**Background**

A floor-care rental firm serves hospitals that are short of night cleaners. It needs a driverless sweeper-scrubber that cleans corridors and wards with disinfectant solution and leaves the floor dry. Units go from hirer to hirer, get knocked against beds and door frames, and must be cleaned out and checked quickly between hires.

**Goals**

- Scrub a lane at least 400 mm wide and sweep at least 550 mm.
- Lay and recover at least 12 litres of solution per fill.
- Work for 2 hours at an average of 700 W from a 24 V system.
- Travel at 0.8 m/s or more, and cross 1:12 ramps between jobs.
- Stop short of an open stair from full speed, and stop when touched.
- Let one person push a dead unit away.
- Let a hirer change the brushes without tools.

**Constraints**

- At most 1,000 mm long, 700 mm wide in travel and 1,200 mm high, to pass ward doors and be seen over.
- Empty mass up to 140 kg, for the firm's van lifts.
- Indoor use. Everything near the floor is wetted with detergent and disinfectant.
- Any air blown out passes a filter of class H13.
- An emergency stop to ISO 13850, which only a deliberate restart clears.
- The firm's docks have two sprung contacts at the robot's back, 380 mm above the floor and 144 mm apart, that charge at up to 18 A. The robot's own contacts must be dead away from the dock.
- 300 units a year, at a factory cost of about 12,000 euros each. Tooling must pay back at that volume.

## Design

**What the building asks**

I start with the heaviest case: 122 kg empty, by estimate, plus 23 kg of solution, so 145 kg or 1,420 N. A 1:12 ramp pulls back with 118 N, and rolling at 2% adds 28 N. On 200 mm wheels, 146 N asks 7.3 N m from each of two drives. I take 24 V, 200 W motors with 26:1 right-angle gearboxes: 12 N m rated, 25 N m peak, 95 rpm. That gives 240 N of thrust and 1.0 m/s.

Two driven wheels and one caster always stand on the floor; a fourth wheel would need springing. The caster is a low 50 mm twin-wheel unit. A 100 mm wheel would roll over sills better, but it would lift the nose, now 76 mm above the floor, past 100 mm. The low scanner stands on that nose and looks out between about 98 and 129 mm, where feet and bed wheels are. I keep the small wheel for now, though it dislikes sills.

If the caster goes light, each drive wheel carries up to 710 N. The wheel is dished over its bearing housing, so its middle lies only 19 mm outside the outer 6204 bearing. With 22 mm between bearings, that one takes 710 × 41 / 22 = 1.3 kN, a fifth of its static rating. The 20 mm C45 shaft sees 13.5 N m, about 17 MPa. Each gearbox has a freewheel lever, reached from behind, so a dead robot with deck and squeegee raised rolls at about 28 N on the level.

**One deck that sweeps and scrubs**

Between the nose's riser and the gearboxes I have 335 mm of length. One disc brush for the lane would be over 400 mm across and doesn't fit. Two smaller discs do, but they pick up no litter. Two counter-turning rollers, 72 mm in diameter and 462 mm long, need only a 222 mm deck. They scrub, and throw litter over the rear roller into a hopper. Side brushes of 212 mm, centred 212 mm out, feed them and sweep 636 mm.

I allow 16 kg for the deck with its water and litter. Half of that on each roller, at a friction of 0.4, asks 78 × 0.4 × 0.036 = 1.1 N m against 1.6 N m rated. Each roller has its motor at one end and a 608 bearing on a door at the other. The motors sit at opposite ends to balance the deck. A star knob frees each door and the roller draws out sideways; side brushes pull off over an O-ring.

Parallel links keep the deck level while a 500 N screw actuator lifts its 157 N by 38 mm. Its pin runs in a slot, so the lowered deck rests on its brushes and follows the floor. The deck's sheet metal is always wet, so it is stainless 304.

**Water above, battery below**

The battery sets the mass. Lead-acid of 80 Ah at 24 V would weigh some 50 kg and push the robot past 140 kg. Iron phosphate weighs 20 kg and holds 25.6 × 80 = 2.05 kWh, or 2.9 hours at 700 W. It lies low between the drive motors and slides out at the back.

The tanks stand on a shelf 468 mm up. One tank with a bag inside would save room, but nobody can wipe out a bag between hires. I use two: an L-shaped clean tank with a filler tower, and a recovery tank nested in the L. The recovery tank takes suction of 12 kPa, which over a wall of about 0.27 × 0.44 m is 1.4 kN. So its long walls are fluted, and a bridge across its mouth props them; their bending and creep have yet to be worked out. A float ball guards the fan: 35 g over a 50 mm circle lifts at 175 Pa. The fan's suction air leaves through a bought H13 cassette under the chassis.

**A squeegee that gives way**

The squeegee is a curved bar with blades 584 mm across, wider than the scrubbed lane so that it still covers the track in turns. Fixed to the chassis, it would take the full blow of any door frame that it catches in a turn. I hang it on a trailing arm that swings 35° each way. A sprung roller in a cam notch holds it straight: 109 N on the spring becomes 298 N at the roller, and a 40° flank at 70 mm radius makes that 17 N m.

Somebody will step on the raised bar. The lift actuator's anchor therefore slides in slots against two springs. At 6 N/mm each and 26 mm of stretch they hold about 310 N, above the 210 N that the bar asks. At the end of the 12 mm slots they reach about 455 N, still under the actuator's 500 N.

**Seeing, touching, stopping**

A 16-line scanner maps the ward. The low scanner, cameras and ultrasonic sensors cover what it misses. Two laser rangers meet the floor about 370 mm ahead of the trailing caster wheel. Full braking, 500 N on 145 kg, needs 145 mm from 1 m/s plus about 45 mm for delay. If the floor is slippery, about 220 N needs 330 + 45 = 375 mm, just too much, so the controller must hold travel to 0.9 m/s, which needs 307 mm. The front edge is a rubber safety strip with 15 mm of overtravel, backed by steel. On a slippery floor, braked with 220 N, the robot stands in 11 mm from 0.13 m/s, so the controller must slow it to this before it reaches anything that the scanners see. No scanner looks where it backs or swings sideways. There the controller must hold the faster flank to 0.13 m/s in backing, and every turn to 12° a second, which moves the nose, 603 mm ahead of the axle, sideways at 0.13 m/s.

The stop button, the strip and a watchdog each drop two relays in series. These cut the power contactor and the wheel driver's torque, and only the key sets them again. An ideal diode keeps the charging contacts dead off the dock.

**Making 300 a year**

Injection moulds for body shells this tall would never pay back, so the covers are vacuum-formed 3 mm ABS, trimmed on a router. The tanks are rotationally moulded HDPE for the same reason. Both processes want draft and generous radii, and holes cut afterwards. The chassis is mostly 4 mm S235, laser-cut, folded, welded and powder-coated. Sensor holders that follow the curved skin are printed in PA12. Only a few PP and polycarbonate pieces, such as the hopper, filter box and beacon cap, get injection moulds. Pins and hubs are turned. Motors, actuators, battery, sensors and brushes are bought.

**Cables, hoses and assembly**

The electronics sit on a folded tray behind the front service panel, with cables tied along both sides of the chassis and slack at the deck and the lid's hinge. The squeegee actuator's plug, under the chassis, is sealed. The battery leads are 16 mm² for 60 A. Suction and drain hoses run outside at the back. The suction hose pulls off for rinsing; the drain hoses are clamped.

The welded chassis comes first, then the squeegee yoke, deck, drives and caster. The upright frame bolts on with fan and tanks, followed by electronics, base covers, rear shell, battery, lid and front shell. Brushes, hopper, filter and squeegee bar go on last and come off first in service.

**Check**

The model doesn't yet have the changes that this list asks for. Its only safety strip, for example, is the one across the front, and it has no foot jack.

- Lane: met, 462 mm scrubbed and 636 mm swept.
- Solution: met by estimate. About 18 litres run before the low switch, but the recovery tank stops work at about 15.5. To be measured, as is the water left on the floor.
- Run time: met at 700 W, 2.9 hours. With every load at its rating, 60 A, it is only 80 minutes.
- Speed: met, 0.9 m/s with the stair limit, against 0.8.
- Ramps: thrust is met in travel with deck and squeegee raised. With both down, up to 130 N of drag leaves 110 N of rated thrust, enough for 4.4°, just under 1:12. Wet grip is to be tested.
- Stairs: missed by a few millimetres from 1.0 m/s on a slippery floor. With the limit of 0.9 m/s the distances work out; to be tested on wet floors.
- Touch: missed in part. The strip covers 412 mm across the front; a touch on the corners, flanks or back doesn't stop the robot. Its 15 mm of overtravel is enough from about 0.13 m/s, which the controller must keep to, as long as wet tyres brake with 220 N; to be tested. Before release, strips of the same kind must also cover the corners, both flanks and the back. How the strips fit round the corner sensors, roller doors, squeegee, battery door, hoses and dock within 1,000 mm has to be worked out.
- Pushing a dead unit: met on the level, at about 28 N. If it dies while scrubbing, brushes and blades drag too, and it takes about 130 N.
- Brushes without tools: met for the rollers, missed in part for the side brushes. These must drop 26 mm to leave their shafts, so the nose has to be raised first. Units must go out with a built-in foot jack that lifts it by at least 30 mm at the brushes, 4 mm more than the drop, and latches there; its load and its room beside the caster are still open. Squeegee blades need a hexagon key, though the bar comes off by hand.
- Size: 636 mm wide, at most 636 + 2 × 20 = 676 mm with 20 mm strips along both flanks, and 1,046 mm high, met. Length is 884 mm to the suction neck; the hose's bow and the rear strip must both end less than 116 mm behind it. A bar knocked fully aside reaches 404 mm from the centre line until it swings back.
- Mass: 122 kg by estimate, met, with 18 kg left for strips and jack.
- Exhaust: missed in part. An H13 cassette is fitted; leakage past its gasket is to be tested. The bypass fan's motor blows out its own cooling air unfiltered; this must be led through H13 too.
- Wetting: missed in part. The roller motors and squeegee actuator are sealed. The wheel and side-brush gearmotors, the deck actuator and the low scanner have no stated class, so sealed ones must be specified.
- Cleaning out between hires: still to be timed.
- Emergency stop: laid out for ISO 13850, to be tested.
- Dock: height and spacing met, 380 mm and 144 mm. The contacts lie at least 90 mm ahead of the suction hose's back, so the dock must reach in on both sides of the hose; to be tested. Charging at 18 A would load the 20 A fuse to 90%, so it must become 25 A.
- Cost: not costed. Formed covers, rotationally moulded tanks and laser-cut steel serve it, but parts, labour and tooling must be added up against 12,000 euros before release.

Two questions to the firm stay open. The small caster climbs only about 4 mm of sill at rated torque, so lift thresholds need surveying; higher ones call for a larger caster. The hopper holds about 0.7 litre, so littered floors mean frequent emptying; if that is too often, it must grow.

design.py (build123d, millimetres) builds the pieces and their assembly, and ends with product, the parts list, where each made piece names the folder of its shop programs. Its other words: bodies: what moves as one, the first standing still; joins: how the copies of a body hold; joints: a tree, each at 0 in the pose drawn; stops: copies that meet at the end of a range; loops: pins that close a linkage; followers: pushed along until they touch; rolls: how it runs on the floor; springs: their two ends; cables: drawn only; order: each copy with the way it comes from, and how far; show: about six seconds of the product at work; along: threaded on before the wire is fixed; carries: the load of its use; yearly: how many are made in a year; spec: the ratings, loads, sizes and flows of such a product; drives: what moves each axis; tools: tool points with their payload; harnesses: wires and cables with their ends, holds and runs, cut to length. Part 1 of 6:

FILE: design.py
"""Driverless sweeper-scrubber for hospital floors. x to the right, y to the rear, z up; y = 0 is the seam between the white shells."""

import math
from collections import defaultdict
from contextlib import contextmanager
from functools import cache
from itertools import accumulate, groupby

from build123d import *


# ---------------------------------------------------------------- skin
WALL = 3
SIDE_DRAFT = 1.5
SEAM_GAP, OVERRUN, HEM_REACH = 1, 30, 8
BACK_Y = 335
# Rows: height, half width at the seam, front, rear.
BODY_ROWS = [(200, 240, -365, BACK_Y), (940, 211, -312, BACK_Y)]
BASE_ROWS = [(45, 289, -400, 366), (290, 277, -365, 354)]
# The rounded ends in plan: depth, fullness, half width of the flat middle.
BODY_NOSE, BODY_TAIL = (215, 2.8, 0), (120, 2.3, 130)
BASE_NOSE, BASE_TAIL = (230, 2.35, 0), (133, 2.6, 130)
HIP_SWELL, HIP_TOP, HIP_FULL, HIP_DROP = 27, 400, 328, 66
BULGE_SWELL, BULGE_TOP, BULGE_FULL, BULGE_Y, BULGE_REACH = 30, 134, 94, -268, 125
SHELL_TOP, BEVEL, BEVEL_R = 962, 21, 12
JOINT_FRONT, JOINT_SIDE, JOINT_RADIUS, JOINT_RISE, JOINT_GAP = 198, 290, 1350, (-305, -110), 1.5
BASE_EDGE_R, BASE_LEDGE = 9, 21
ARCH_Y, ARCH_Z = -146, 130  # the arch runs on past the deck's doors

RECESS_Z, RECESS_BACK, RECESS_DRAFT = (756, 833), -232, 1
RECESS_R, RECESS_EDGE_R = (24, 36), 6
NICHE_W, NICHE_Z = 122, (758, 831)
SCANNER_Y, SCANNER_D, SCANNER_H = -255, 103, 70
PANEL_Z, PANEL_HALF, PANEL_R, PANEL_GAP = (307, 710), (167, 154), (42, 22), 1.2
PANEL_SCREWS = [(-151, 334), (151, 334), (-141, 696), (141, 696), (0, 702)]
PANEL_LEDGE, PANEL_LAP, PANEL_FRAME_T, PANEL_FRAME_BACK, PANEL_INSERT_D = 19, 15, 4, -270, 4
SONAR_Z, SONAR_FACE, SONAR_PITCH = (468, 673), (42, 21), 21
DEPTH_Z, DEPTH_FACE, DEPTH_R = 374, (90, 33), 4
RANGER_Z, RANGER_FACE = 231, (93, 20)
DEPTH_LENSES, RANGER_LENSES = [(-29, 8), (-13, 6), (29, 8)], [(0, 7)]  # x and diameter
CAMERA_Z, CAMERA_D = 885, 12

LID_Z, LID_TOP, LID_INSET, LID_R = 947, 964, 28, 7
LID_SEAL_LIP, LID_SEAL_SQUEEZE, SOUND_MEMBRANE = 1.5, 0.3, (64, 12, 0.4)
HUMP_Y, HUMP_R, HUMP_TOP = -130, (118, 92), 1001
SOUND_Z, SOUND_H, SOUND_CUTTER = 976, 4, 25
CAP_D, CAP_TOP, CAP_WALL = 138, 1046, 2

LOW_SLOT_HALF, LOW_SLOT_Z, SLOT_WING_BACK = (165, 100), (134, 96), -341
STAIR_SENSOR_AT, STAIR_SENSOR, STAIR_LENSES = (78, -336, 120), (35, 18, 14), [(-8, 9), (8, 9)]
BUMPER_HALF, BUMPER_Z = 206, (58, 78)
BUMPER_T, BUMPER_BOW, BUMPER_BOW_HALF, BUMPER_PLAY = 20, 12, 184, 0.6  # the edge gives 15 after it has switched
CORNER_SONAR_AT, CORNER_SONAR_D, CORNER_SONAR_HOLE = (280, 72), 22, 19

# ---------------------------------------------------------------- sensors behind the skin
SONAR_BODY, DEPTH_BODY, RANGER_BODY, CAMERA_BODY = (44, 22, 18), (90, 26, 27), (90, 20, 24), (26, 26, 20)
REAR_CAMERA_BODY = (44, 22, 26)
EAR_DEPTH, PANE_T = 14, 2
SCANNER_Z, SCANNER_WINDOW, SCANNER_LEAD, SCANNER_BOLT_Z = 760.5, (11, 57), 40, 738
SCANNER_SCREWS, NICHE_SCREWS = [(-28, 32), (28, 32)], [(-50, -208), (50, -208)]
LOW_SCANNER_Y, LOW_SCANNER_PITCH, LOW_SCANNER_BASE = -335, 66, 8.5
LINER_BACK, LINER_SCREWS = -288, [(-80, -276), (80, -276)]
LOWER_BOSS_SCREW, UPPER_BOSS_FOOT = (68, -314), (36, -272)
BUMPER_LEAD_X, BUMPER_LEAD_HOLE, BUMPER_GLAND = 196, 8, 20
DROP_SENSOR_AT, DROP_SENSOR_TURN, DROP_SENSOR_PITCH, DROP_SENSOR_EYE = (120, -350), 15, 24, 9
REAR_DROP_AT = (246, 268)  # 11 outside each tyre and 83 behind its axle; backing at 0.3 m/s it stands in 41
# The stair sensors meet the floor in the tyres' tracks, 370 ahead of the caster; from 1 m/s it stands in 190, the delay included.
STAIR_DIP, STAIR_SPLAY, STAIR_SCREW_PITCH, STAND_T, STAND_SCREWS = 18, 20, 26, 3, [(0, 2), (0, 14)]

# ---------------------------------------------------------------- chassis
PLATE, CHASSIS_Z, CHASSIS_HALF, CHASSIS_LIP = 4, 210, 232, 32
NOSE_Y, NOSE_Z, GUSSET_X, NOSE_RIB_X = -195, 76, 118, 62
LOOM_HOLE_AT, LOOM_HOLE_D = (-240, 142), 44  # the sensor cables pass the gussets in bushings
FORK = 63  # between each pair of lugs that carries a pivot pin
PIN_D, PIN_HOLE, PIN_REAMED, PIN_PLAY, BUSH_D, WASHER_T = 9.95, 10.4, 10, 0.8, 12, 3
CLIP_GROOVE = (8, 1.05)  # DIN 6799
BASE_SCREW_Y, BASE_SCREW_X, SIDE_SCREW_Y, BRACKET_DROP, COVER_WASHER_T = (-130, -30, 70), 65, 20, 24, 1
BASE_BRACKET_T, SHELL_BRACKET_T = 6, 5

# ---------------------------------------------------------------- running gear
AXLE_Y, WHEEL_D, WHEEL_W, TRACK = 185, 200, 50, 420
CHEEK_X, CHEEK_T, HOUSING_PILOT, HOUSING_BOLTS, BEARING_PLAY = 164, 6, 56, 54, 0.3
SHAFT_D, SHAFT_ENDS, BEARING_AT, KEY_AT_SHAFT, KEY_SIZE, KEY_DEPTH = 20, (-62, 69), (-2, 20), (-36, 57), (6, 20), 3.5  # bearings 6204, keys DIN 6885
CASTER_Y, CASTER_TRAIL, CASTER_D, CASTER_BOLTS = -330, 20, 50, (100, 50)
SIDE_BRUSH_AT, SIDE_BRUSH_D, SIDE_BRUSH_TUFTS, SIDE_MOTOR_BOLTS = (212, -250), 212, 36, 28
SIDE_HEXAGON, SIDE_HUB_Z, SIDE_SHAFT_END, SIDE_FLOAT, CATCH_Z, CATCH_RING = 10, (47, 62), 36, (-7, 5), 39.2, (7, 2)
FREEWHEEL_AT, FREEWHEEL_REACH, FREEWHEEL_D, FREEWHEEL_PADDLE = (16, -6), (31, 115), 10, 36  # in from the cheek's face and above the axle; behind the axle

# ---------------------------------------------------------------- scrub deck
BROOM_D, BROOM_Y, BROOM_HALF, BROOM_CORE, BROOM_SOCKET = 72, {"front": -99, "rear": -26}, 231, 38, (28, 25.3)
BROOM_Z, BROOM_DRIVE = BROOM_D / 2, {"front": -1, "rear": 1}  # a motor at each end keeps the deck's weight in its middle, and the pins' play lets it lie flat
DECK_HALF, DECK_T, DECK_END_T, DECK_TOP, DECK_Y, DECK_FOOT, DECK_LIFT, DECK_FLOAT = 235, 3, 6, 93, (-141, 60), 19, 38, 12
DECK_SIDE = DECK_HALF + DECK_END_T
GEAR_CASE_T, GEAR_OFFSET, GEAR_PILOT, GEAR_BOLTS = 24, 90, 24, [(x, y) for x in (-19, 19) for y in (22, 50)]
HUB_D, HUB_BORE, HUB_NOSE, HUB_PIN, HUB_PIN_AT = 27.8, 12, 33, (4, 36), 20  # nose and pin: in from the deck's side; the roller has 4.6 of end float
IDLER_BEARING, IDLER_COLLAR, IDLER_DOOR_T, IDLER_KNOB_Z = (8, 22, 7), 12, 5, 100  # bearing 608
ROLLER_WINDOW, LINTEL_Z, IDLER_DOOR_TOP, DOOR_DOWEL, DOOR_DOWEL_PITCH, DOOR_DOWEL_Z = BROOM_D + 2, BROOM_D + 4, IDLER_KNOB_Z + 14, (6, 16), 50, 86
HOPPER_Y, HOPPER_HALF, HOPPER_TOP, HOPPER_WALL, HOPPER_LIP, RAIL_T = (14, 56), 233, 64, 2, 5, 2
DECK_CLEAR = DECK_FOOT - RAIL_T  # under all its metal; 5 are left when it hangs on the actuator's pin, the bristles worn out
SPRAY_D, SPRAY_WALL, SPRAY_HALF, SPRAY_Z, JET_D, JETS, JET_PITCH = 15, 3, 208, 55, 0.8, 8, 55
SPRAY_Y = DECK_Y[0] - SPRAY_D / 2
LINK_FRAME, LINK_DECK, LINK_RISE, LINK_W, LINK_T = (-174, 136), (-54, 112), 40, 60, 3
DECK_EYE, DECK_ANCHOR = (-15, 130), (-15, 340)

# ---------------------------------------------------------------- squeegee
YOKE_PIVOT, YOKE_EYE, YOKE_ANCHOR, YOKE_STROKE, YOKE_FLOAT = (100, 115), (100, 175), (258, 175), 10, (5, 10)  # float: down and up
# Two springs hold the actuator's anchor at the front of its slots with 300 N, against 210 N from the raised bar.
# A foot on the bar sets it down on its wheels at 430 N, before the slots end.
RELIEF_POST, RELIEF_TRAVEL, RELIEF_X, RELIEF_PIN_HALF, RELIEF_CLIP_X = (138, 152), 12, 50, 56, (FORK + PIN_PLAY) / 2 + PLATE
YOKE_FOOT_Z, YOKE_FOOT_T, SWING, SWING_STOP_D, SWING_STOP_H, SWING_STOP_LEVER = 85, 8, 35, 16, 28, 50
ARM_Z, ARM_T, ARM_HALF = 48, 8, 25
SWING_PLAY = 0.7  # along the king pin
ARM_BOSS_H = YOKE_FOOT_Z - ARM_Z - 1 - SWING_PLAY
ARM_CRANK_Y, ARM_DROP, ARM_RAMP, ARM_BEND_R = (178, 362), 24, 30, 2  # the ramps in degrees, the bends' middle radius in thicknesses
SPRING_D, SPRING_WIRE, HOOK_GROOVE, SPRING_POST_D, SPRING_POST_NECK = 20, 3, 3.5, 8, 5
CENTRING_SPRING, RELIEF_SPRING = (25.25, 110, 129), (24, 107, 133.2)  # coils; free and fitted length, to the middle of each hook's wire
SPRING_POST, SPRING_Z = (78, 78), (YOKE_FOOT_Z + ARM_Z + ARM_T) / 2
# A sprung roller in the cam's notch holds the bar straight against 17 N m; 40 N of drag on the blades asks 11 in a lane-end turn, and 14 on the spot.
# What strikes a tip swings it aside, and the cam's slopes bring it back.
CAM_REACH, CAM_FLANK, CAM_NOTCH, CAM_RISE, CAM_HALF = 70, 40, 17, 3, 42  # king pin to roller; flank and half the cam in degrees
CAM_ROLLER = (0, YOKE_PIVOT[0] + CAM_REACH)
LEVER_PIVOT, LEVER_SWING, LEVER_T, LEVER_TIP, LEVER_BOSS, LEVER_PIN_GRIP, CAM_COLLAR = (-45, CAM_ROLLER[1]), 11, 5, 8, (20, 18.6), 28, 3
LEVER_EYE = (SPRING_POST[0], 204)
BAR_HALF, BAR_T, BAR_WALL_T, BLADE_T, BAND_T = 292, 4, 4, 3, 2
BAR_ARCS = {-1: (-105, 503), 1: (-9, 443)}  # front and rear blade: centre y, and radius of the face that it lies on
BAND_SCREWS, BAND_SCREW_Z, BLADE_NOTCHES, BLADE_NOTCH, BLADE_SETTING = 7, 30, 10, 7, 4
LIP_Z, END_PLUG_W, END_PLUG_T, KING_PIN_D = 18, 17.5, 6, 16
NECK_Y, NECK_D, NECK_WALL, NECK_H, NECK_LEAN, KNOB_AT = 416, 38, 2, 60, 35, (62, 412)
ROLLER_D, ROLLER_W, HEIGHT_WHEEL_AT, TIP_ROLLER_AT = 50, 15.6, (235, 405), (286, 352)

# ---------------------------------------------------------------- upright frame
POST, POST_WALL, POST_R, FRONT_POST, REAR_POST = 25, 2, 3, (150, -165), (132, 314.5)
FOOT_T, FOOT_BOLTS, FRAME_T, SHELF_Z, RIM_Z = 5, 62, 3, 468, 915
STRAP_Y, STRAP_T, POST_BACK, RIVET_NUT_HOLE = BACK_Y - WALL, 5, REAR_POST[1] + POST / 2, 7
TRAY_T, TRAY_HALF, TRAY_Z, TRAY_DEPTH, TRAY_BOLT_Z = 2, 172, (300, 715), 50, (420, 580)
TRAY_Y = FRONT_POST[1] - POST / 2 - TRAY_T

# ---------------------------------------------------------------- water and air
TANK_WALL, TANK_HALF, TANK_BACK, TANK_SEAT, TANK_TOP, TANK_DRAFT = 6, 160, 300, 618, 895, 2
CLEAN_FRONT, CLEAN_SKEW, RECOVERY_FRONT, TOWER_X, TANK_STOP_X = -87, 20, -145, 62, 95
TANK_FALL, TANK_DISH, TROUGH_X, TROUGH = 1, 3, -28, (56, 14)  # slopes in degrees; half width, and depth at the drain
TANK_RIBS_Y, TANK_RIB = (-20, 78, 176), (24, 16)  # radius and depth
MOUTH_AT, MOUTH, MOUTH_BRIDGE, TANK_LID_SCREWS = (-46, 75), (172, 366), 40, [(-46, -126), (-46, 276)]
FILLER_AT, FUNNEL, FUNNEL_WALL, OVERFLOW_AT = (108, -30), (104, 130, 30), 2.5, (170, 866)
FILLER_D = NECK_D - 2 * FUNNEL_WALL
OUTLET_X, OUTLET_DROP, SOCKET, SOCKET_FLANGE, TAIL_LENGTH, PIPE_THREAD = 100, 39, (33, 16), (43, 4), 64, (26.4, 1.814)  # G 3/4
CLEAN_LAND, RECOVERY_LAND, PORT_RISE = TANK_BACK - 3, TANK_BACK - 13, 27  # y of the moulded flats for the sockets, and the ports' height over each tank's base
PORT_WASHER, FLAT_SEAL, FLAT_SEAL_SQUEEZED = 36, 2, 1.6
NIPPLE_LENGTH, NIPPLE_BORE, UNION_THREAD, UNION_FLANGE, UNION_GRIP, STRAINER_REACH = 50, 10, (21, 1.814), (18, 3), 10, 26  # G 1/2
# The switch stops the work 14 before the air can snatch the ball, and 31 under the inlet's lip.
CLEAN_FLOAT_AT, RECOVERY_FLOAT_AT, FITTING_D, GROMMET_T = (20, 508), (20, 810), 20, 3
INLET_Z, DRAIN_X, CLIP_Z, ELBOW_SCREW_X, HOSE_Y, DRAIN_D = 858, 52, 850, 33, 400, 30
PORT_PLAY, SLOT_WASHER = 5, (15, 5.3, 2)  # play each way, for the height of the moulded tanks
FAN_AT, FAN_TOP, FAN_MOUNT_R, STANDPIPE_D, STANDPIPE_Z = (-108, -82), 445, 48, 40, (447, 866)
STANDPIPE_WALL, STANDPIPE_LENGTH, FAN_SEAL_T = 3, STANDPIPE_Z[1] - STANDPIPE_Z[0], 10
HOOD_D, HOOD_SCREW_DROP, HOOD_TURN, FLOAT_OFFSET = 46, 10, -40, 56
HOOD_H, HOOD_DUCT_H = 26, 20.5  # it stays clear of the tank's lid at any height of the moulded tank
FLOAT_D, FLOAT_DROP, FLOAT_SEAT, CAGE_D, FLOAT_PIN = 50, 70, 32, 58, (3, 60)
FLOAT_PIN_Z = -FLOAT_DROP - (FLOAT_D + FLOAT_PIN[0]) / 2
FLOAT_RISE = FLOAT_DROP - math.sqrt(FLOAT_D ** 2 - FLOAT_SEAT ** 2) / 2
ELBOW_DROP, ELBOW_BEND, CLIP_FLOOR, CLIP_MOUTH = 110, 70, 4, 28
FAN_OUTLET = (-27, 88, -38)
EXHAUST_AT = (FAN_AT[0] + FAN_OUTLET[0], 254)
FILTER, FILTER_AT, FILTER_WALL, FILTER_ROOF, FILTER_SCREWS = (90, 104, 22), (-92, 286, 107), 2.5, 154, [(-118, 279.5), (-92, 294.5)]
FILTER_LEDGE, FILTER_GASKET_T, FILTER_RETAINER_T = 4, 3, 3
FILTER_SEAT = FILTER[2] + 2  # its depth squeezes the gasket by a third
FILTER_EARS = [(-side * 18, side * (FILTER[1] / 2 + 6)) for side in (-1, 1)]
BASKET, BASKET_X, BASKET_Y, BASKET_TOP, BASKET_WALL = (100, 110, 110), -13, 238, 32, 2
PUMP_AT, VALVE_AT = (128, 88), (186, 50)

# ---------------------------------------------------------------- lid and back
HINGE_AXIS, HINGE_X, HINGE_PITCH, HINGE_SCREW_Y, HINGE_SCREW_Z, LID_OPENS = (322, 972), 72, 22, 280, 926, 80
HINGE_T, LID_PLATE_T, LID_PLATE_HALF, LID_BUFFER_H, LID_BUFFERS = 5, 6, 150, 35, [(-120, -222), (120, -222)]
STAY_FACE_X, STAY_LUG_X, STAY_FRAME, STAY_LID = -162.5, -165.5, (-193, 850), (170, 930)
LID_PLATE_BEND_R = 2  # the middle radius of its lug's bend in thicknesses
SCREEN_Y, SCREEN_BODY, STOP_AT, KEY_AT, PANEL_HOLE = 100, (230, 150), (105, 240), (-105, 240), 22.3  # IEC 60947-5-1 mounting hole
CAP_SCREW_R, CAP_GASKET_T, CAP_GAP, BEACON_SCREW_R, BEACON_HOLE, BEACON_BOARD_D, BOARD_T, SPACER_H = 56, 1.5, 1.2, 36, 50, 92, 1.6, 10
HANDLE_X, HANDLE_Z, HANDLE_D, HANDLE_REACH, HANDLE_BEND = 106, 905, 20, 88, 45
CONTACT_X, CONTACT_Z, CONTACT_BLOCK, CONTACT, CONTACT_STUDS = 72, 380, (84, 30, 12), (56, 20, 4), 40
CONTACT_BUSH, CONTACT_BUSH_HEAD, CONTACT_BUSH_HOLE, RING_TERMINAL_T = (8, CONTACT_BLOCK[2] + 0.1), (11, 6), 8.2, 1
VENT_AT, REAR_CAMERA_AT, REAR_SONAR_AT = (-75, 552), (-70, 487), (190, 445)

# ---------------------------------------------------------------- electrics
BATTERY, BATTERY_Y, BATTERY_STRAP_Y, BATTERY_STRAP_W, BATTERY_SCREW_X = (170, 290, 225), 160, 258, 35, 102
DOOR_HALF, DOOR_TOP, DOOR_GAP, DOOR_BOLT_Z, BATTERY_BUFFERS = (90, 144), 440, 2, (312, 425), [(-60, 325), (60, 325)]
BOARD, BOARD_Z, BOARD_SCREWS = (210, 110), 500, [(x, y) for x in (-100, 0, 100) for y in (-50, 50)]
# Boxed units: size, and the pitch of their screws.
BOXES = {"Computer": ((180, 110, 50), (196, 70)), "Wheel driver": ((116, 76, 36), (90, 90)), "Brush driver": ((116, 76, 36), (90, 90)),
         "Main fuse box": ((64, 76, 40), (0, 90)), "Fuse block": ((70, 76, 42), (0, 90)), "Pump": ((52, 92, 50), (36, 106)), "Water valve": ((30, 34, 52), (0, 48)),
         "Charge diode": ((36, 38, 22), (0, 50))}
ON_TRAY = {"Computer": (0, 645), "Wheel driver": (-70, 360), "Brush driver": (70, 360)}
ON_CHASSIS = {"Main fuse box": (98, -250), "Fuse block": (-96, -250), "Pump": PUMP_AT, "Water valve": VALVE_AT, "Charge diode": (138, 251)}
CONTACTOR_AT, CONTACTOR_PITCH = (0, -274), 66
CHASSIS_GROMMET, TRAY_GROMMET, REAR_GROMMET, GROMMET_HOLE, CLINCH_HOLE = (-112, 95), (-121, 562), (-123, 525), 20, 5.4
# The controller's connectors: series, place on the board, and nets.
CONNECTORS = {
    "J1": ("VH", (52, -42), ["+24V_BAT", "GND", "COIL", "GND"]),
    "J2": ("VH", (-55, -42), ["+24V_M", None, "GND"]),
    "J3": ("VH", (-24, 42), ["+24V", "GND"]),
    "J4": ("Micro-Fit", (-80, -42), ["LEFT_BRUSH_FEED", "LEFT_BRUSH", "DECK_A", "DECK_B", "SQUEEGEE_A", "SQUEEGEE_B", "FAN_SPEED", "GND", "FAN_TACHO", None]),
    "J5": ("Micro-Fit", (80, -42), ["RIGHT_BRUSH_FEED", "RIGHT_BRUSH", "PUMP_FEED", "PUMP", "VALVE_FEED", "VALVE"]),
    "J6": ("PH", (80, -6), ["+5V", "TRIG_L", "ECHO_L", "GND", "+5V", "TRIG_R", "ECHO_R", "GND", "BUMPER", "GND", "+5V", "FLOOR_L", "GND", "+5V", "FLOOR_R", "GND"]),
    "J7": ("PH", (42, 42), ["+5V", "TRIG_LOW", "ECHO_LOW", "GND", "+5V", "TRIG_HIGH", "ECHO_HIGH", "GND"]),
    "J8": ("Micro-Fit", (80, 42), ["+24V_BAT", "+24V", "+24V", "START", "+24V", "STOP_PLUS", "STOP_MINUS", "GND", "+24V", "LAMP", "HORN", "GND"]),
    "J9": ("XH", (-80, 42), ["CLEAN_LOW", "GND", "DIRTY_FULL", "GND"]),
    "J10": ("XH", (16, 42), ["CAN_H", "CAN_L", "GND"]),
    "J11": ("PH", (-18, -42), ["CAN_H", "CAN_L", "GND"]),
    "J12": ("XH", (12, -42), ["COIL", "WHEELS"]),
    "J13": ("PH", (-82, 16), ["+5V", "TRIG_L", "ECHO_REAR_L", "GND", "+5V", "TRIG_R", "ECHO_REAR_R", "GND", "+5V", "BEHIND_L", "GND", "+5V", "BEHIND_R", "GND"]),
    "J14": ("PH", (89, -21), ["+5V", "AHEAD_L", "GND", "+5V", "AHEAD_R", "GND"]),
}
BEACON_CONNECTOR = ("XH", (0, 10), CONNECTORS["J8"][2][8:])

# ---------------------------------------------------------------- standards
CLEAR = {3: 3.4, 4: 4.5, 5: 5.5, 6: 6.6, 8: 9}  # ISO 273 medium
PITCH = {3: 0.5, 4: 0.7, 5: 0.8, 6: 1, 8: 1.25}
PILOT_D, CENTRE_DEPTH = 2.3, 2.5  # for tapping screws; centre holes DIN 332
END_TAP = (8, 16, 20)  # in a shaft's end: thread, its depth, and the drill's
EDGE, BEND_R = 0.5, 1.75  # broken edge of turned pieces; a bend's middle radius in thicknesses
HANDS = (-1, 1)
UP, DOWN, FRONT, REAR, LEFT, RIGHT = (0, 0, 1), (0, 0, -1), (0, -1, 0), (0, 1, 0), (-1, 0, 0), (1, 0, 0)
CUT, KEEP, ON_BASE = Mode.SUBTRACT, Mode.INTERSECT, (Align.CENTER, Align.CENTER, Align.MIN)


# ================================================================ features that many pieces share


def front_plane(y):
    """Sketch plane across the robot: x and z as they are, extrusions run forward."""
    return Plane.XZ.offset(-y)


def ring(radius, count, start=0):
    return [(radius * math.cos(a), radius * math.sin(a)) for a in (math.radians(start + 360 * k / count) for k in range(count))]


def grid(wide, long, about=(0, 0)):
    """The corners of a rectangle; two points if one size is 0."""
    return sorted({(about[0] + i * wide / 2, about[1] + j * long / 2) for i in HANDS for j in HANDS})


def mirrored(right):
    """A whole outline from its right half, which runs from front to rear."""
    return [*right, *((-x, y) for x, y in reversed(right))]


def slab(x, y, z, mode=Mode.ADD):
    """A box between two x, two y and two z."""
    with Locations((sum(x) / 2, sum(y) / 2, sum(z) / 2)):
        Box(abs(x[1] - x[0]), abs(y[1] - y[0]), abs(z[1] - z[0]), mode=mode)


def rod(d, start, end, mode=Mode.ADD):
    """A cylinder from one point to another."""
    way = Vector(end) - Vector(start)
    with Locations(Plane(start, z_dir=way)):
        Cylinder(d / 2, way.length, align=ON_BASE, mode=mode)


def circles(points, d):
    """Holes in the sketch."""
    with Locations(*points):
        Circle(d / 2, mode=CUT)


def rounded_face(wide, high, radius):
    with BuildSketch(mode=Mode.PRIVATE) as sketch:
        SlotOverall(wide, high) if radius > high / 2 - 0.01 else RectangleRounded(wide, high, radius)
    return sketch.face()


def folded(points, t, bend=BEND_R):
    """The section of a sheet bent along this middle line, whose radius is given in thicknesses."""
    with BuildSketch(mode=Mode.PRIVATE) as section:
        with BuildLine():
            FilletPolyline(*points, radius=bend * t)
        trace(line_width=t)
    return section.sketch


def turned(profile):
    """A solid of revolution about z from (radius, z) points."""
    with BuildPart(mode=Mode.PRIVATE) as part:
        with BuildSketch(Plane.XZ):
            Polygon(*profile, align=None)
        revolve(axis=Axis.Z)
    return part.part


def sleeve(outside, bore, length, edge=0.0):
    with BuildPart(mode=Mode.PRIVATE) as part:
        Cylinder(outside / 2, length, align=ON_BASE)
        Cylinder(bore / 2, length, align=ON_BASE, mode=CUT)
        if edge:
            chamfer(part.edges().filter_by(GeomType.CIRCLE), edge)
    return part.part


def tapped_end(z):
    """The profile of the tapped hole in a shaft's upper end."""
    d, thread, drilled = END_TAP
    core = round((d - PITCH[d]) / 2, 1)
    return [(d / 2, z), (d / 2, z - thread), (core, z - thread), (core, z - drilled), (0, z - drilled - 0.6 * core)]


def centred_end(z, way):
    """The profile of a centre hole that goes in that way along z."""
    return [(CENTRE_DEPTH * math.tan(math.pi / 6), z), (0, z + way * CENTRE_DEPTH)]


def flat_piece(outline, t, holes=(), corners=(), radius=8):
    """A plate in the xy plane. holes: (points, diameter); corners: the points of the outline that are rounded."""
    with BuildPart(mode=Mode.PRIVATE) as part:
        with BuildSketch() as sketch:
            Polygon(*outline, align=None)
            if corners:
                fillet([sketch.vertices().sort_by_distance(outline[k])[0] for k in corners], radius)
            for points, d in holes:
                circles(points, d)
        extrude(amount=t, dir=UP)
    return part.part


def rolled(inner, t, heights, sweep, holes, hole_z, d, slot=0):
    """A strip rolled about z, with its middle on +x and radial holes at the given angles; slot draws them out upward."""
    with BuildPart(mode=Mode.PRIVATE) as strip:
        with BuildSketch(Plane.XZ.rotated((0, 0, -sweep / 2))), Locations((inner + t / 2, sum(heights) / 2)):
            Rectangle(t, heights[1] - heights[0])
        revolve(axis=Axis.Z, revolution_arc=sweep)
        with BuildSketch(*[Plane.YZ.rotated((0, 0, angle)).offset(inner) for angle in holes]), Locations((0, hole_z + slot / 2)):
            SlotCenterToCenter(slot, d, rotation=90) if slot else Circle(d / 2)
        extrude(amount=t + 2, both=True, mode=CUT)
    return strip.part


# Tapped holes of the bought units, in their own coordinates: thread, mouth, direction, depth.
TAPPED = {
    "Scanner": [(4, (x, y, 0), UP, 8) for x, y in SCANNER_SCREWS],
    "Stair sensor": [(3, (x, 0, -STAIR_SENSOR[2]), UP, 7) for x, _ in grid(STAIR_SCREW_PITCH, 0)],
    "Wheel gearmotor": [(6, (x, y, -CHEEK_T), DOWN, 14) for x, y in grid(HOUSING_BOLTS, HOUSING_BOLTS)],
    "Side gearmotor": [(4, (x, y, 0), UP, 9) for x, y in grid(SIDE_MOTOR_BOLTS, SIDE_MOTOR_BOLTS)],
    "Suction fan": [(4, (x, y, 0), DOWN, 10) for x, y in ring(FAN_MOUNT_R, 3)],
    "Fan mount": [(4, (0, 0, SHELF_Z - FRAME_T - FAN_TOP), DOWN, 7)],
    "Battery buffer": [(6, (0, 0, 0), UP, 8)],
    "Star knob": [(8, (0, 0, 0), UP, 22)],
}
# Sockets of the bought units, in their own coordinates: kind, mouth, the way the plug comes out, the way its pins run.
SOCKETS = {
    "Sonar": {"io": ("JST PH 4", (23, 0, -21), RIGHT, REAR)},
    "Depth camera": {"usb": ("USB-C", (28, 0, -29), DOWN, RIGHT)},
    "Ranging camera": {"usb": ("lead", (30, 13, -19), REAR, RIGHT)},
    "Colour camera": {"usb": ("lead", (0, 0, -24), DOWN, RIGHT)},
    "Scanner": {"net": ("lead", (0, SCANNER_LEAD, -5), DOWN, RIGHT)},
    "Low scanner": {"net": ("lead", (0, 45, 9), REAR, RIGHT)},
    "Wheel gearmotor": {"power": ("Mini-Fit 2x3", (0, 192, -25), REAR, RIGHT), "encoder": ("Micro-Fit 2x3", (0, 192, -52), REAR, RIGHT)},
    "Side gearmotor": {"power": ("JST VH 2", (0, 0, 104), UP, RIGHT)},
    "Brush gearmotor": {"power": ("lead", (0, GEAR_OFFSET + 38, 101), REAR, RIGHT)},
    "Deck actuator": {"power": ("JST VH 2", (0, 59, 32), REAR, RIGHT)},
    "Squeegee actuator": {"power": ("Superseal 2", (20, 37, 68), RIGHT, UP)},
    "Suction fan": {"power": ("XT60", (20, -48, -105), FRONT, RIGHT), "speed": ("JST XH 3", (20, -48, -125), FRONT, RIGHT)},
    "Pump": {"power": ("JST VH 2", (0, 32, 52), UP, RIGHT), "in": ("fitting", (-13, -32, 62), UP, RIGHT), "out": ("fitting", (-13, 0, 62), UP, RIGHT)},
    "Water valve": {"power": ("JST VH 2", (0, -19, 40), FRONT, RIGHT), "in": ("fitting", (0, 0, 62), UP, RIGHT), "out": ("fitting", (0, 0, -12), DOWN, RIGHT)},
    "Strainer": {"out": ("fitting", (0, OUTLET_DROP, STRAINER_REACH - 20), DOWN, RIGHT)},
    "Overflow elbow": {"out": ("fitting", (20, 0, 16), RIGHT, REAR)},
    "Feed elbow": {"in": ("fitting", (14, 0, 12), RIGHT, REAR)},
    "Battery": {"power": ("SB175", (-18, BATTERY[1] / 2 + 23, 38), RIGHT, UP), "can": ("M8 3", (-32, BATTERY[1] / 2 + 11, 73), UP, RIGHT)},
    "Main fuse box": {"battery": ("SB175", (-3, 40, 27), REAR, RIGHT), "logic": ("XT30", (20, -20, 42), UP, REAR), "charge": ("XT60", (34, 10, 22), RIGHT, REAR),
                      "plus": ("ring M6", (-16, -24, 43), LEFT, UP), "minus": ("ring M6", (-16, 16, 43), LEFT, UP)},
    "Charge diode": {"in": ("XT60", (0, 10, 24), UP, RIGHT), "out": ("XT60", (0, -10, 24), UP, RIGHT)},
    "Contactor": {"in": ("ring M6", (13, 0, 55), RIGHT, UP), "out": ("ring M6", (-13, 0, 55), LEFT, UP), "coil": ("JST XH 2", (0, 15, 54), UP, RIGHT)},
    "Fuse block": {"plus": ("ring M6", (22, -24, 45), RIGHT, UP), "minus": ("ring M6", (22, 16, 45), RIGHT, UP), "wheels": ("XT60", (-20, -24, 44), UP, RIGHT),
                   "brushes": ("XT60", (2, -24, 44), UP, RIGHT), "fan": ("XT60", (12, 40, 22), REAR, RIGHT), "board": ("XT30", (-37, 0, 22), LEFT, REAR)},
    "Wheel driver": {"power": ("XT60", (-44, -20, 38), UP, RIGHT), "can in": ("JST XH 3", (10, 24, 38), UP, RIGHT), "can out": ("JST XH 3", (40, 24, 38), UP, RIGHT),
                     "torque off": ("JST XH 2", (-20, 24, 38), UP, RIGHT),
                     "power 1": ("Mini-Fit 2x3", (-30, -40, 14), FRONT, RIGHT), "encoder 1": ("Micro-Fit 2x3", (-10, -40, 14), FRONT, RIGHT),
                     "encoder 2": ("Micro-Fit 2x3", (12, -40, 14), FRONT, RIGHT), "power 2": ("Mini-Fit 2x3", (32, -40, 14), FRONT, RIGHT)},
    "Brush driver": {"power": ("XT60", (-44, -20, 38), UP, RIGHT), "can in": ("JST XH 3", (-40, 24, 38), UP, RIGHT), "can out": ("JST XH 3", (44, -22, 38), UP, RIGHT),
                     "motor 1": ("MR60", (-28, -40, 14), FRONT, RIGHT), "motor 2": ("MR60", (28, -40, 14), FRONT, RIGHT)},
    "Computer": {"scanner": ("RJ45", (-92, 20, 32), LEFT, REAR), "low scanner": ("RJ45", (-66, -30, 52), UP, RIGHT), "depth": ("USB-A", (44, -30, 52), UP, RIGHT),
                 "rear": ("USB-A", (-92, -16, 32), LEFT, REAR), "ranger": ("USB-A", (72, -30, 52), UP, RIGHT), "camera": ("USB-A", (92, 22, 36), RIGHT, REAR), "screen": ("USB-C", (92, -8, 20), RIGHT, REAR),
                 "power": ("JST VH 2", (-30, -40, 52), UP, RIGHT), "can": ("JST XH 3", (10, -40, 52), UP, RIGHT)},
    "Touch screen": {"usb": ("USB-C", (80, -SCREEN_BODY[1] / 2 + 2, -20), FRONT, RIGHT)},
    "Stop button": {"io": ("JST XH 4", (0, -10, -30), FRONT, UP)},
    "Key switch": {"io": ("JST VH 4", (9, 0, -25), RIGHT, UP)},
    "Corner sonar": {"io": ("lead", (0, 0, -16), DOWN, RIGHT)},
    "Rear sonar": {"io": ("JST PH 4", (0, 0, -18), DOWN, RIGHT)},
    "Rear camera": {"usb": ("USB-C", (-24, 0, -22.5), LEFT, REAR)},
    "Drop sensor": {"io": ("M8 3", (0, 12, 7), REAR, RIGHT)},
    "Rear drop sensor": {"io": ("M8 3", (0, 0, 16), UP, RIGHT)},
    "Stair sensor": {"io": ("lead", (0, 0, -STAIR_SENSOR[2] - 4), DOWN, RIGHT)},
    "Float switch": {"io": ("lead", (0, 0, 18), UP, RIGHT)},
}
# The opening of each kind of socket.
MOUTHS = {"JST PH 4": (9.8, 4.5), "JST XH 2": (7.3, 5.7), "JST XH 3": (9.8, 5.7), "JST XH 4": (12.3, 5.7), "JST VH 2": (7.9, 8.5), "USB-C": (9, 3.4), "USB-A": (13, 5.5),
          "RJ45": (12, 9), "Mini-Fit 2x3": (13.8, 9.6), "Micro-Fit 2x3": (9.9, 6.9), "MR60": (19, 8), "XT60": (15.5, 8.2), "XT30": (10.2, 5.2), "SB175": (54, 25),
          "Superseal 2": (14, 13), "JST VH 4": (15.8, 8.5)}


def tap_holes(name):
    for d, mouth, way, depth in TAPPED[name]:
        rod(d, mouth, Vector(mouth) + Vector(way) * depth, CUT)


def sockets(name):
    """A unit's sockets, terminal studs, hose fittings and cable outlets."""
    for kind, mouth, out, row in SOCKETS[name].values():
        at = Vector(mouth)
        if kind in MOUTHS:
            w, h = MOUTHS[kind]
            with Locations(Plane(at, row, Vector(out) * -1)):
                Box(w + 2.4, h + 2.4, 9, align=ON_BASE)
                Box(w + 0.4, h + 0.4, 2.5, align=ON_BASE, mode=CUT)
        elif kind.startswith("ring"):
            rod(13, at - Vector(row) * 4, at)
            rod(6, at, at + Vector(row) * 9)
        else:
            rod(11 if kind == "fitting" else 8, at - Vector(out) * 14, at)


# ================================================================ skin bodies


def ease(value, start, end):
    """0 at start, 1 at end, with a smooth step between."""
    t = min(max((value - start) / (end - start), 0), 1)
    return t * t * (3 - 2 * t)


def plan_point(rows, ends, side, t, z):
    """A point of the right half of the plan at height z. side: -1 front, 1 rear. t: 0 on the centre line, 1 where the flank begins, 2 at the seam, 3 on the tool past it."""
    low, high = rows
    half, front, rear = (a + (b - a) * (z - low[0]) / (high[0] - low[0]) for a, b in zip(low[1:], high[1:]))
    depth, power, flat = ends[side > 0]
    flank = (rear if side > 0 else -front) - depth if t <= 2 else OVERRUN
    lean = math.tan(math.radians(SIDE_DRAFT))
    if t >= 1:
        return half - lean * flank * (2 - t), side * flank * (2 - t)
    if flat:
        if t < 0.25:
            return 4 * t * flat, side * (flank + depth)
        t = (t - 0.25) / 0.75
    s, c = math.sin(t * math.pi / 2), math.cos(t * math.pi / 2)
    r = (abs(s) ** power + c**power) ** (-1 / power)
    return flat + (half - flat - lean * (flank + depth * r * c)) * r * s, side * (flank + depth * r * c)


def hip_fullness(t):
    return ease(t, 0.44, 0.88)


def hip_levels(t):
    """The heights at which the hip is full and at which it has run out; it sinks toward the nose."""
    return [z - HIP_DROP * (1 - hip_fullness(t)) for z in (HIP_FULL, HIP_TOP)]


def body_point(side, t, z):
    """The white body, with a hip on each flank."""
    x, y = plan_point(BODY_ROWS, (BODY_NOSE, BODY_TAIL), side, t, z)
    full, top = hip_levels(t)
    return Vector(x + HIP_SWELL * hip_fullness(t) * ease(z, top, full), y, z)


def base_point(side, t, z):
    """The grey base, with a bulge over each side brush."""
    x, y = plan_point(BASE_ROWS, (BASE_NOSE, BASE_TAIL), side, t, z)
    return Vector(x + BULGE_SWELL * ease(abs(y - BULGE_Y), BULGE_REACH, 0) * ease(t, 0.2, 0.5) * ease(z, BULGE_TOP, BULGE_FULL), y, z)


def outward(point, side, t, z):
    along, up = point(side, t + 0.001, z) - point(side, t - 0.001, z), point(side, t, z + 0.1) - point(side, t, z - 0.1)
    return up.cross(along if t < 2 else Vector(0, -side, 0)).normalized() * side


STATIONS = [k / 16 for k in range(17)] + [1.15, 1.35, 1.65, 2]
PAST_SEAM = [*STATIONS[:-1], 3]


def across(point, side, right, stations=STATIONS):
    """The curve from the left seam to the right one through points of the right half, one for each station."""
    gauge = [point(side, t, JOINT_SIDE) for t in stations]
    run = [0, *accumulate((b - a).length for a, b in zip(gauge, gauge[1:]))]
    right = [Vector(p.X, p.Y if t < 2 else side * OVERRUN * (2 - t), p.Z) for p, t in zip(right, stations)]
    return Edge.make_spline([Vector(-p.X, p.Y, p.Z) for p in right[:0:-1]] + right, parameters=[-s for s in run[:0:-1]] + run)


def plan_edge(point, side, heights, inset=0.0, stations=STATIONS):
    """The front or rear half of the plan at one height, or at one for each station, inset square to the skin."""
    places = list(zip(stations, heights if isinstance(heights, list) else [heights] * len(stations)))
    normals = [outward(point, side, t, z) for t, z in places]
    return across(point, side, [point(side, t, z) - Vector(n.X, n.Y, 0) * (inset / (1 - n.Z**2)) for (t, z), n in zip(places, normals)], stations)


def plan(point, z, inset=0.0):
    return Face(Wire([plan_edge(point, side, z, inset) for side in (-1, 1)]))


def stacked(rings, *breaks):
    """A solid through closed rings, lofted anew from each break so that every loft has even steps."""
    marks = [0, *breaks, len(rings) - 1]
    lofts = [Shell.make_loft(rings[a : b + 1], ruled=b == a + 1) for a, b in zip(marks, marks[1:])]
    return Solid(Shell([Face(rings[0]), *(f for shell in lofts for f in shell.faces()), Face(rings[-1])])).fix()


@cache
def body_half(side, inset=0.0):
    """The front or rear half of the white body: skirt, hips, straight flanks, and a rounded bevel that runs on past the shell's top."""
    start, rings = SHELL_TOP - BEVEL - BEVEL_R * math.tan(math.pi / 8), 6
    bands = [[JOINT_FRONT - OVERRUN, *hip_levels(t), start] for t in PAST_SEAM]
    edges = [plan_edge(body_point, side, [z[band] + (z[band + 1] - z[band]) * k / rings for z in bands], inset, PAST_SEAM) for band in range(3) for k in range(rings)]
    steps = [((BEVEL_R - inset) * math.sin(a), BEVEL_R - (BEVEL_R - inset) * math.cos(a)) for a in (k * math.pi / 12 for k in range(4))]
    steps.append((steps[-1][0] + 34, steps[-1][1] + 34))
    edges += [Pos(0, 0, up) * plan_edge(body_point, side, start, step, PAST_SEAM) for up, step in steps]
    return stacked([Wire([e, Edge.make_line(e @ 1, e @ 0)]) for e in edges], rings, 2 * rings, 3 * rings, 3 * rings + 3)


def joint_height(x, y):
    """The ledge of the grey base: a shallow smile in front that sweeps up along the flanks."""
    rise = ease(y, *JOINT_RISE)
    return (JOINT_FRONT + x * x / (2 * JOINT_RADIUS)) * (1 - rise) + JOINT_SIDE * rise


BULGE_LEVELS = range(BULGE_FULL, BULGE_TOP + 1, 8)


def base_profile(side, t, inset):
    """Points up the skirt at one station, round its top edge and in across the ledge."""
    top = JOINT_SIDE
    for _ in range(4):
        centre = base_point(side, t, top) - outward(base_point, side, t, top) * BASE_EDGE_R
        top += joint_height(centre.X, centre.Y) - BASE_EDGE_R / ledge_normal(centre).Z - centre.Z
    points = [base_point(side, t, z) - outward(base_point, side, t, z) * inset for z in BULGE_LEVELS]
    out, up = outward(base_point, side, t, top), ledge_normal(centre)
    points += [centre + (out * math.cos(k * math.pi / 6) + up * math.sin(k * math.pi / 6)).normalized() * (BASE_EDGE_R - inset) for k in range(4)]
    for reach in (10, 20, 30):
        p = centre + up * BASE_EDGE_R - Vector(out.X, out.Y, 0) * reach
        points.append(Vector(p.X, p.Y, joint_height(p.X, p.Y)) - ledge_normal(p) * inset)
    return points


def ledge_normal(p):
    return Vector(joint_height(p.X - 0.5, p.Y) - joint_height(p.X + 0.5, p.Y), joint_height(p.X, p.Y - 0.5) - joint_height(p.X, p.Y + 0.5), 1).normalized()


@cache
def base_body(inset=0.0):
    """The base as it comes off the tool: skirt, ledge, and a crown that is routed out."""
    profiles = {side: [base_profile(side, t, inset) for t in STATIONS] for side in (-1, 1)}
    rings = [Wire([across(base_point, side, [p[k] for p in profiles[side]]) for side in (-1, 1)]) for k in range(len(profiles[1][0]))]
    foot, crown = plan(base_point, 12 - inset, inset), Pos(0, 0, 10 - 2 * inset) * plan(base_point, JOINT_SIDE, 52 + 2 * inset)
    n = len(BULGE_LEVELS)
    return stacked([foot.outer_wire(), *rings, crown.outer_wire()], 1, n, n + 1, n + 4, n + 7)


def on_skin(point, z, x=None, y=None, side=-1):
    """The plane that touches the skin at a height and an x, or at a y on the flank of x's sign. Its z points outward, its y upward."""
    side, low, high = side if y is None else (1 if y > 0 else -1), 0.0, 2.0
    for _ in range(40):
        t = (low + high) / 2
        p = point(side, t, z)
        low, high = (t, high) if (p.X < abs(x) if y is None else abs(p.Y) > abs(y)) else (low, t)
    n, hand = outward(point, side, t, z), -1 if x < 0 else 1
    n = Vector(hand * n.X, n.Y, n.Z)
    return Plane((hand * p.X, p.Y, z), x_dir=Vector(0, 0, 1).cross(n), z_dir=n)


def panel_outline(grow=0.0, radii=None):
    (z0, z1), (low, high) = PANEL_Z, PANEL_HALF
    with BuildSketch(mode=Mode.PRIVATE) as outline:
        Polygon((-low - grow, z0 - grow), (low + grow, z0 - grow), (high + grow, z1 + grow), (-high - grow, z1 + grow), align=None)
        fillet(outline.vertices().group_by(Axis.Y)[0], radii[0] if radii else PANEL_R[0] + grow)
        fillet(outline.vertices().group_by(Axis.Y)[-1], radii[1] if radii else PANEL_R[1] + grow)
    return outline.sketch


def recess_profile(grow=0.0):
    reach = 120
    open_by = reach * math.tan(math.radians(RECESS_DRAFT))
    floor, roof, back = RECESS_Z[0] - grow, RECESS_Z[1] + grow, RECESS_BACK + grow
    with BuildSketch(Plane.YZ, mode=Mode.PRIVATE) as recess:
        Polygon((back - reach, floor - open_by), (back, floor), (back, roof), (back - reach, roof + open_by), align=None)
        for z, radius in zip((floor, roof), RECESS_R):
            fillet(recess.vertices().sort_by_distance((back, z))[0], radius + grow)
    return recess.sketch


@cache
def front_body(inset=0.0):
    """The front half with the scanner's recess."""
    with BuildPart() as body:
        add(body_half(-1, inset))
        extrude(recess_profile(inset), 300, both=True, mode=CUT)
        fillet(next(w for f in body.faces() for w in f.inner_wires()).edges(), RECESS_EDGE_R - inset)
    return body.part


def hump_radii(inset):
    """At its foot and its crown."""
    slope = math.atan2(HUMP_TOP - LID_TOP, HUMP_R[0] - HUMP_R[1])
    return [r - inset * math.tan(slope / 2) for r in HUMP_R]


@cache
def lid_body(inset=0.0):
    """The top, with a turned-down rim and the beacon's hump."""
    start, top = SHELL_TOP - BEVEL, LID_TOP - inset
    levels = [(LID_TOP - LID_R + (LID_R - inset) * math.sin(a), LID_INSET + LID_R - (LID_R - inset) * math.cos(a)) for a in map(math.radians, range(5, 91, 17))]
    rings = [Pos(0, 0, z - start) * plan(body_point, start, step).outer_wire() for z, step in [(levels[0][0] - 48, levels[0][1] - 4.2), *levels]]
    foot, crown = hump_radii(inset)
    with BuildPart() as body:
        add(Solid.make_loft(rings[:2], ruled=True))
        add(Solid.make_loft(rings[1:]))
        with BuildSketch(front_plane(HUMP_Y)) as hump:
            Polygon((0, top - 2), (foot + 12, top - 2), (foot + 12, top), (foot, top), (crown, HUMP_TOP - inset), (0, HUMP_TOP - inset), align=None)
            fillet(hump.vertices().sort_by_distance((crown, HUMP_TOP))[0], 22 - inset)
            fillet(hump.vertices().sort_by_distance((foot, top))[0], 8 + inset)
        revolve(axis=Axis((0, HUMP_Y, 0), (0, 0, 1)))
    return body.part


# ================================================================ covers


@cache
def hem_lines():
    """The front shell's lower edge, as two curves at one height: one outside the skin, and one inside it."""
    lines, stations = ([], []), [k / 24 for k in range(45)] + PAST_SEAM[-1:]
    for t in stations:
        z = JOINT_SIDE
        for _ in range(8):
            p = body_point(-1, t, z)
            z = joint_height(p.X, p.Y) + JOINT_GAP
        n = outward(body_point, -1, t, z)
        for line, way in zip(lines, (1, -1)):
            line.append(Vector(p.X, p.Y, z) + Vector(n.X, n.Y, 0).normalized() * (way * HEM_REACH))
    return [across(body_point, -1, line, stations) for line in lines]


def niche_window():
    return front_plane(0) * Pos(0, sum(NICHE_Z) / 2) * rounded_face(NICHE_W, NICHE_Z[1] - NICHE_Z[0], 11)


def ranger_window():
    return front_plane(0) * Pos(0, RANGER_Z) * rounded_face(*RANGER_FACE, RANGER_FACE[1])


def shell_screw_planes(side):
    """Where the screws beside the seam bear"""
    return [on_skin(body_point, z - BRACKET_DROP, hand, side * SIDE_SCREW_Y) for z in (SHELF_Z - FRAME_T, RIM_Z + FRAME_T) for hand in HANDS]

def base_screw_planes(side):
    """Four screws for each half of the base"""
    z = CHASSIS_Z - PLATE - BASE_BRACKET_T - BRACKET_DROP
    flanks = [on_skin(base_point, z, hand, y) for y in BASE_SCREW_Y if side * y > 0 for hand in HANDS]
    return flanks + [on_skin(base_point, z, hand * BASE_SCREW_X, side=1) for hand in HANDS if side > 0]


def panel_screw_planes():
    return [on_skin(body_point, z, x) for x, z in PANEL_SCREWS]


def corner_sonar_planes():
    return [on_skin(base_point, CORNER_SONAR_AT[1], hand * CORNER_SONAR_AT[0]) for hand in HANDS]


def pierce(planes, d):
    with Locations(*[plane.offset(-3) for plane in planes]):
        Cylinder(d / 2, 12, mode=CUT)


def make_front_shell():
    outside, inside = hem_lines()
    with BuildPart() as shell:
        add(front_body())
        slab((-300, 300), (-400, -SEAM_GAP / 2), (JOINT_FRONT - 5, SHELL_TOP), KEEP)
        add(front_body(WALL), mode=CUT)
        add(Solid.extrude(Face.make_surface_from_curves(outside, inside), (0, 0, -120)), mode=CUT)
        windows = [niche_window(), *(front_plane(0) * panel_outline(PANEL_GAP)).faces(), ranger_window()]
        extrude(windows, 400, dir=FRONT, mode=CUT)
        pierce([on_skin(body_point, CAMERA_Z, 0)], CAMERA_D)
        pierce(shell_screw_planes(-1), CLEAR[5])
    return shell.part


def back_holes():
    """x, z and thread of the screw holes that the rear shell shares with the top strap"""
    holes = [(hand * x, z, 5) for x, z in ((ELBOW_SCREW_X, INLET_Z), (DRAIN_X, CLIP_Z)) for hand in HANDS]
    return holes + [(hand * HINGE_X + way * HINGE_PITCH / 2, HINGE_SCREW_Z, 5) for hand in HANDS for way in HANDS]


def back_windows():
    """Openings for the hoses, the strainer, the handle's ends and the camera, and vent slots"""
    with BuildSketch(front_plane(BACK_Y + 5), mode=Mode.PRIVATE) as windows:
        for x, z, d in tank_ports():
            with Locations((x, z)):
                Circle(d / 2 + PORT_PLAY)
        with Locations((OUTLET_X, tank_ports()[3][1] - OUTLET_DROP)):
            Circle(6.5)
        with Locations(*grid(2 * HANDLE_X, 0, (0, HANDLE_Z))):
            Circle(HANDLE_D / 2 + 1)
        with Locations(REAR_CAMERA_AT):
            SlotOverall(*SONAR_FACE)
        with Locations(VENT_AT), GridLocations(0, 14, 1, 6):
            SlotOverall(70, 7)
    return windows.sketch


def rear_sonar_planes():
    return [on_skin(body_point, REAR_SONAR_AT[1], hand * REAR_SONAR_AT[0], side=1) for hand in HANDS]


def door_opening():
    """Runs out through the rear shell's lower edge"""
    return front_plane(BACK_Y + 5) * Pos(0, DOOR_TOP + DOOR_GAP - 100) * rounded_face(2 * (DOOR_HALF[1] + DOOR_GAP), 200, 10 + DOOR_GAP)


def make_rear_shell():
    with BuildPart() as shell:
        add(body_half(1))
        slab((-300, 300), (SEAM_GAP / 2, 400), (JOINT_SIDE + JOINT_GAP, SHELL_TOP), KEEP)
        add(body_half(1, WALL), mode=CUT)
        extrude([*back_windows().faces(), door_opening()], 15, dir=FRONT, mode=CUT)
        with BuildSketch(front_plane(BACK_Y + 5)):
            for x, z, d in back_holes():
                with Locations((x, z)):
                    Circle(CLEAR[d] / 2)
        extrude(amount=15, mode=CUT)
        pierce(shell_screw_planes(1), CLEAR[5])
        pierce(rear_sonar_planes(), CORNER_SONAR_HOLE)
    return shell.part


@cache
def panel_plane():
    """The plane of the panel's two long edges; z points out."""
    edge = max(panel_outline().edges().filter_by(GeomType.LINE), key=lambda e: e.center().X)
    low, high = (Vector(0, on_skin(body_point, v.Y, v.X).origin.Y + WALL / 2, v.Y) for v in edge.vertices().sort_by(Axis.Y))
    return Plane(low, RIGHT, Vector(RIGHT).cross(high - low))


def on_panel(x, z):
    """Where a point of the front view lies in the panel's plane."""
    return tuple(panel_plane().to_local_coords(on_skin(body_point, z, x).origin))[:2]


def panel_blank():
    return Face(Wire([Edge.make_spline([on_panel(p.X, p.Y) for p in edge.positions([k / 8 for k in range(9)])]) for edge in panel_outline().edges()]))


def panel_windows():
    return [Pos(*on_panel(0, z)) * rounded_face(*size, radius) for size, z, radius in [*((SONAR_FACE, z, SONAR_FACE[1]) for z in SONAR_Z), (DEPTH_FACE, DEPTH_Z, DEPTH_R)]]


def make_service_panel():
    local = panel_plane().location.inverse()
    with BuildPart() as panel:
        extrude(panel_blank(), 80, dir=UP)
        add(local * body_half(-1), mode=KEEP)
        add(local * body_half(-1, WALL), mode=CUT)
        extrude(panel_windows(), 80, dir=UP, mode=CUT)
        pierce([Plane(local * plane.location) for plane in panel_screw_planes()], CLEAR[3])
    return panel.part


def panel_frame_opening():
    return front_plane(-250) * panel_outline(-PANEL_LEDGE, (45, 28))


def make_panel_frame():
    """Bonded behind the shell's opening, it gives the panel its ledge"""
    with BuildPart() as frame:
        slab((-300, 300), (-400, PANEL_FRAME_BACK), (PANEL_Z[0] - PANEL_LAP, PANEL_Z[1] + PANEL_LAP))
        add(body_half(-1, WALL), mode=KEEP)
        add(body_half(-1, WALL + PANEL_FRAME_T), mode=CUT)
        extrude(panel_frame_opening(), 140, mode=CUT)
        pierce(panel_screw_planes(), PANEL_INSERT_D)
    return frame.part


def low_slot():
    (wide, narrow), (top, bottom) = LOW_SLOT_HALF, LOW_SLOT_Z
    with BuildSketch(front_plane(base_point(-1, 0, top).Y), mode=Mode.PRIVATE) as slot:
        Polygon((-narrow, bottom), (narrow, bottom), (wide, top - 16), (wide, top), (-wide, top), (-wide, top - 16), align=None)
        fillet(slot.vertices(), 7)
    return slot.sketch


def base_opening():
    return plan(base_point, JOINT_SIDE, BASE_LEDGE)
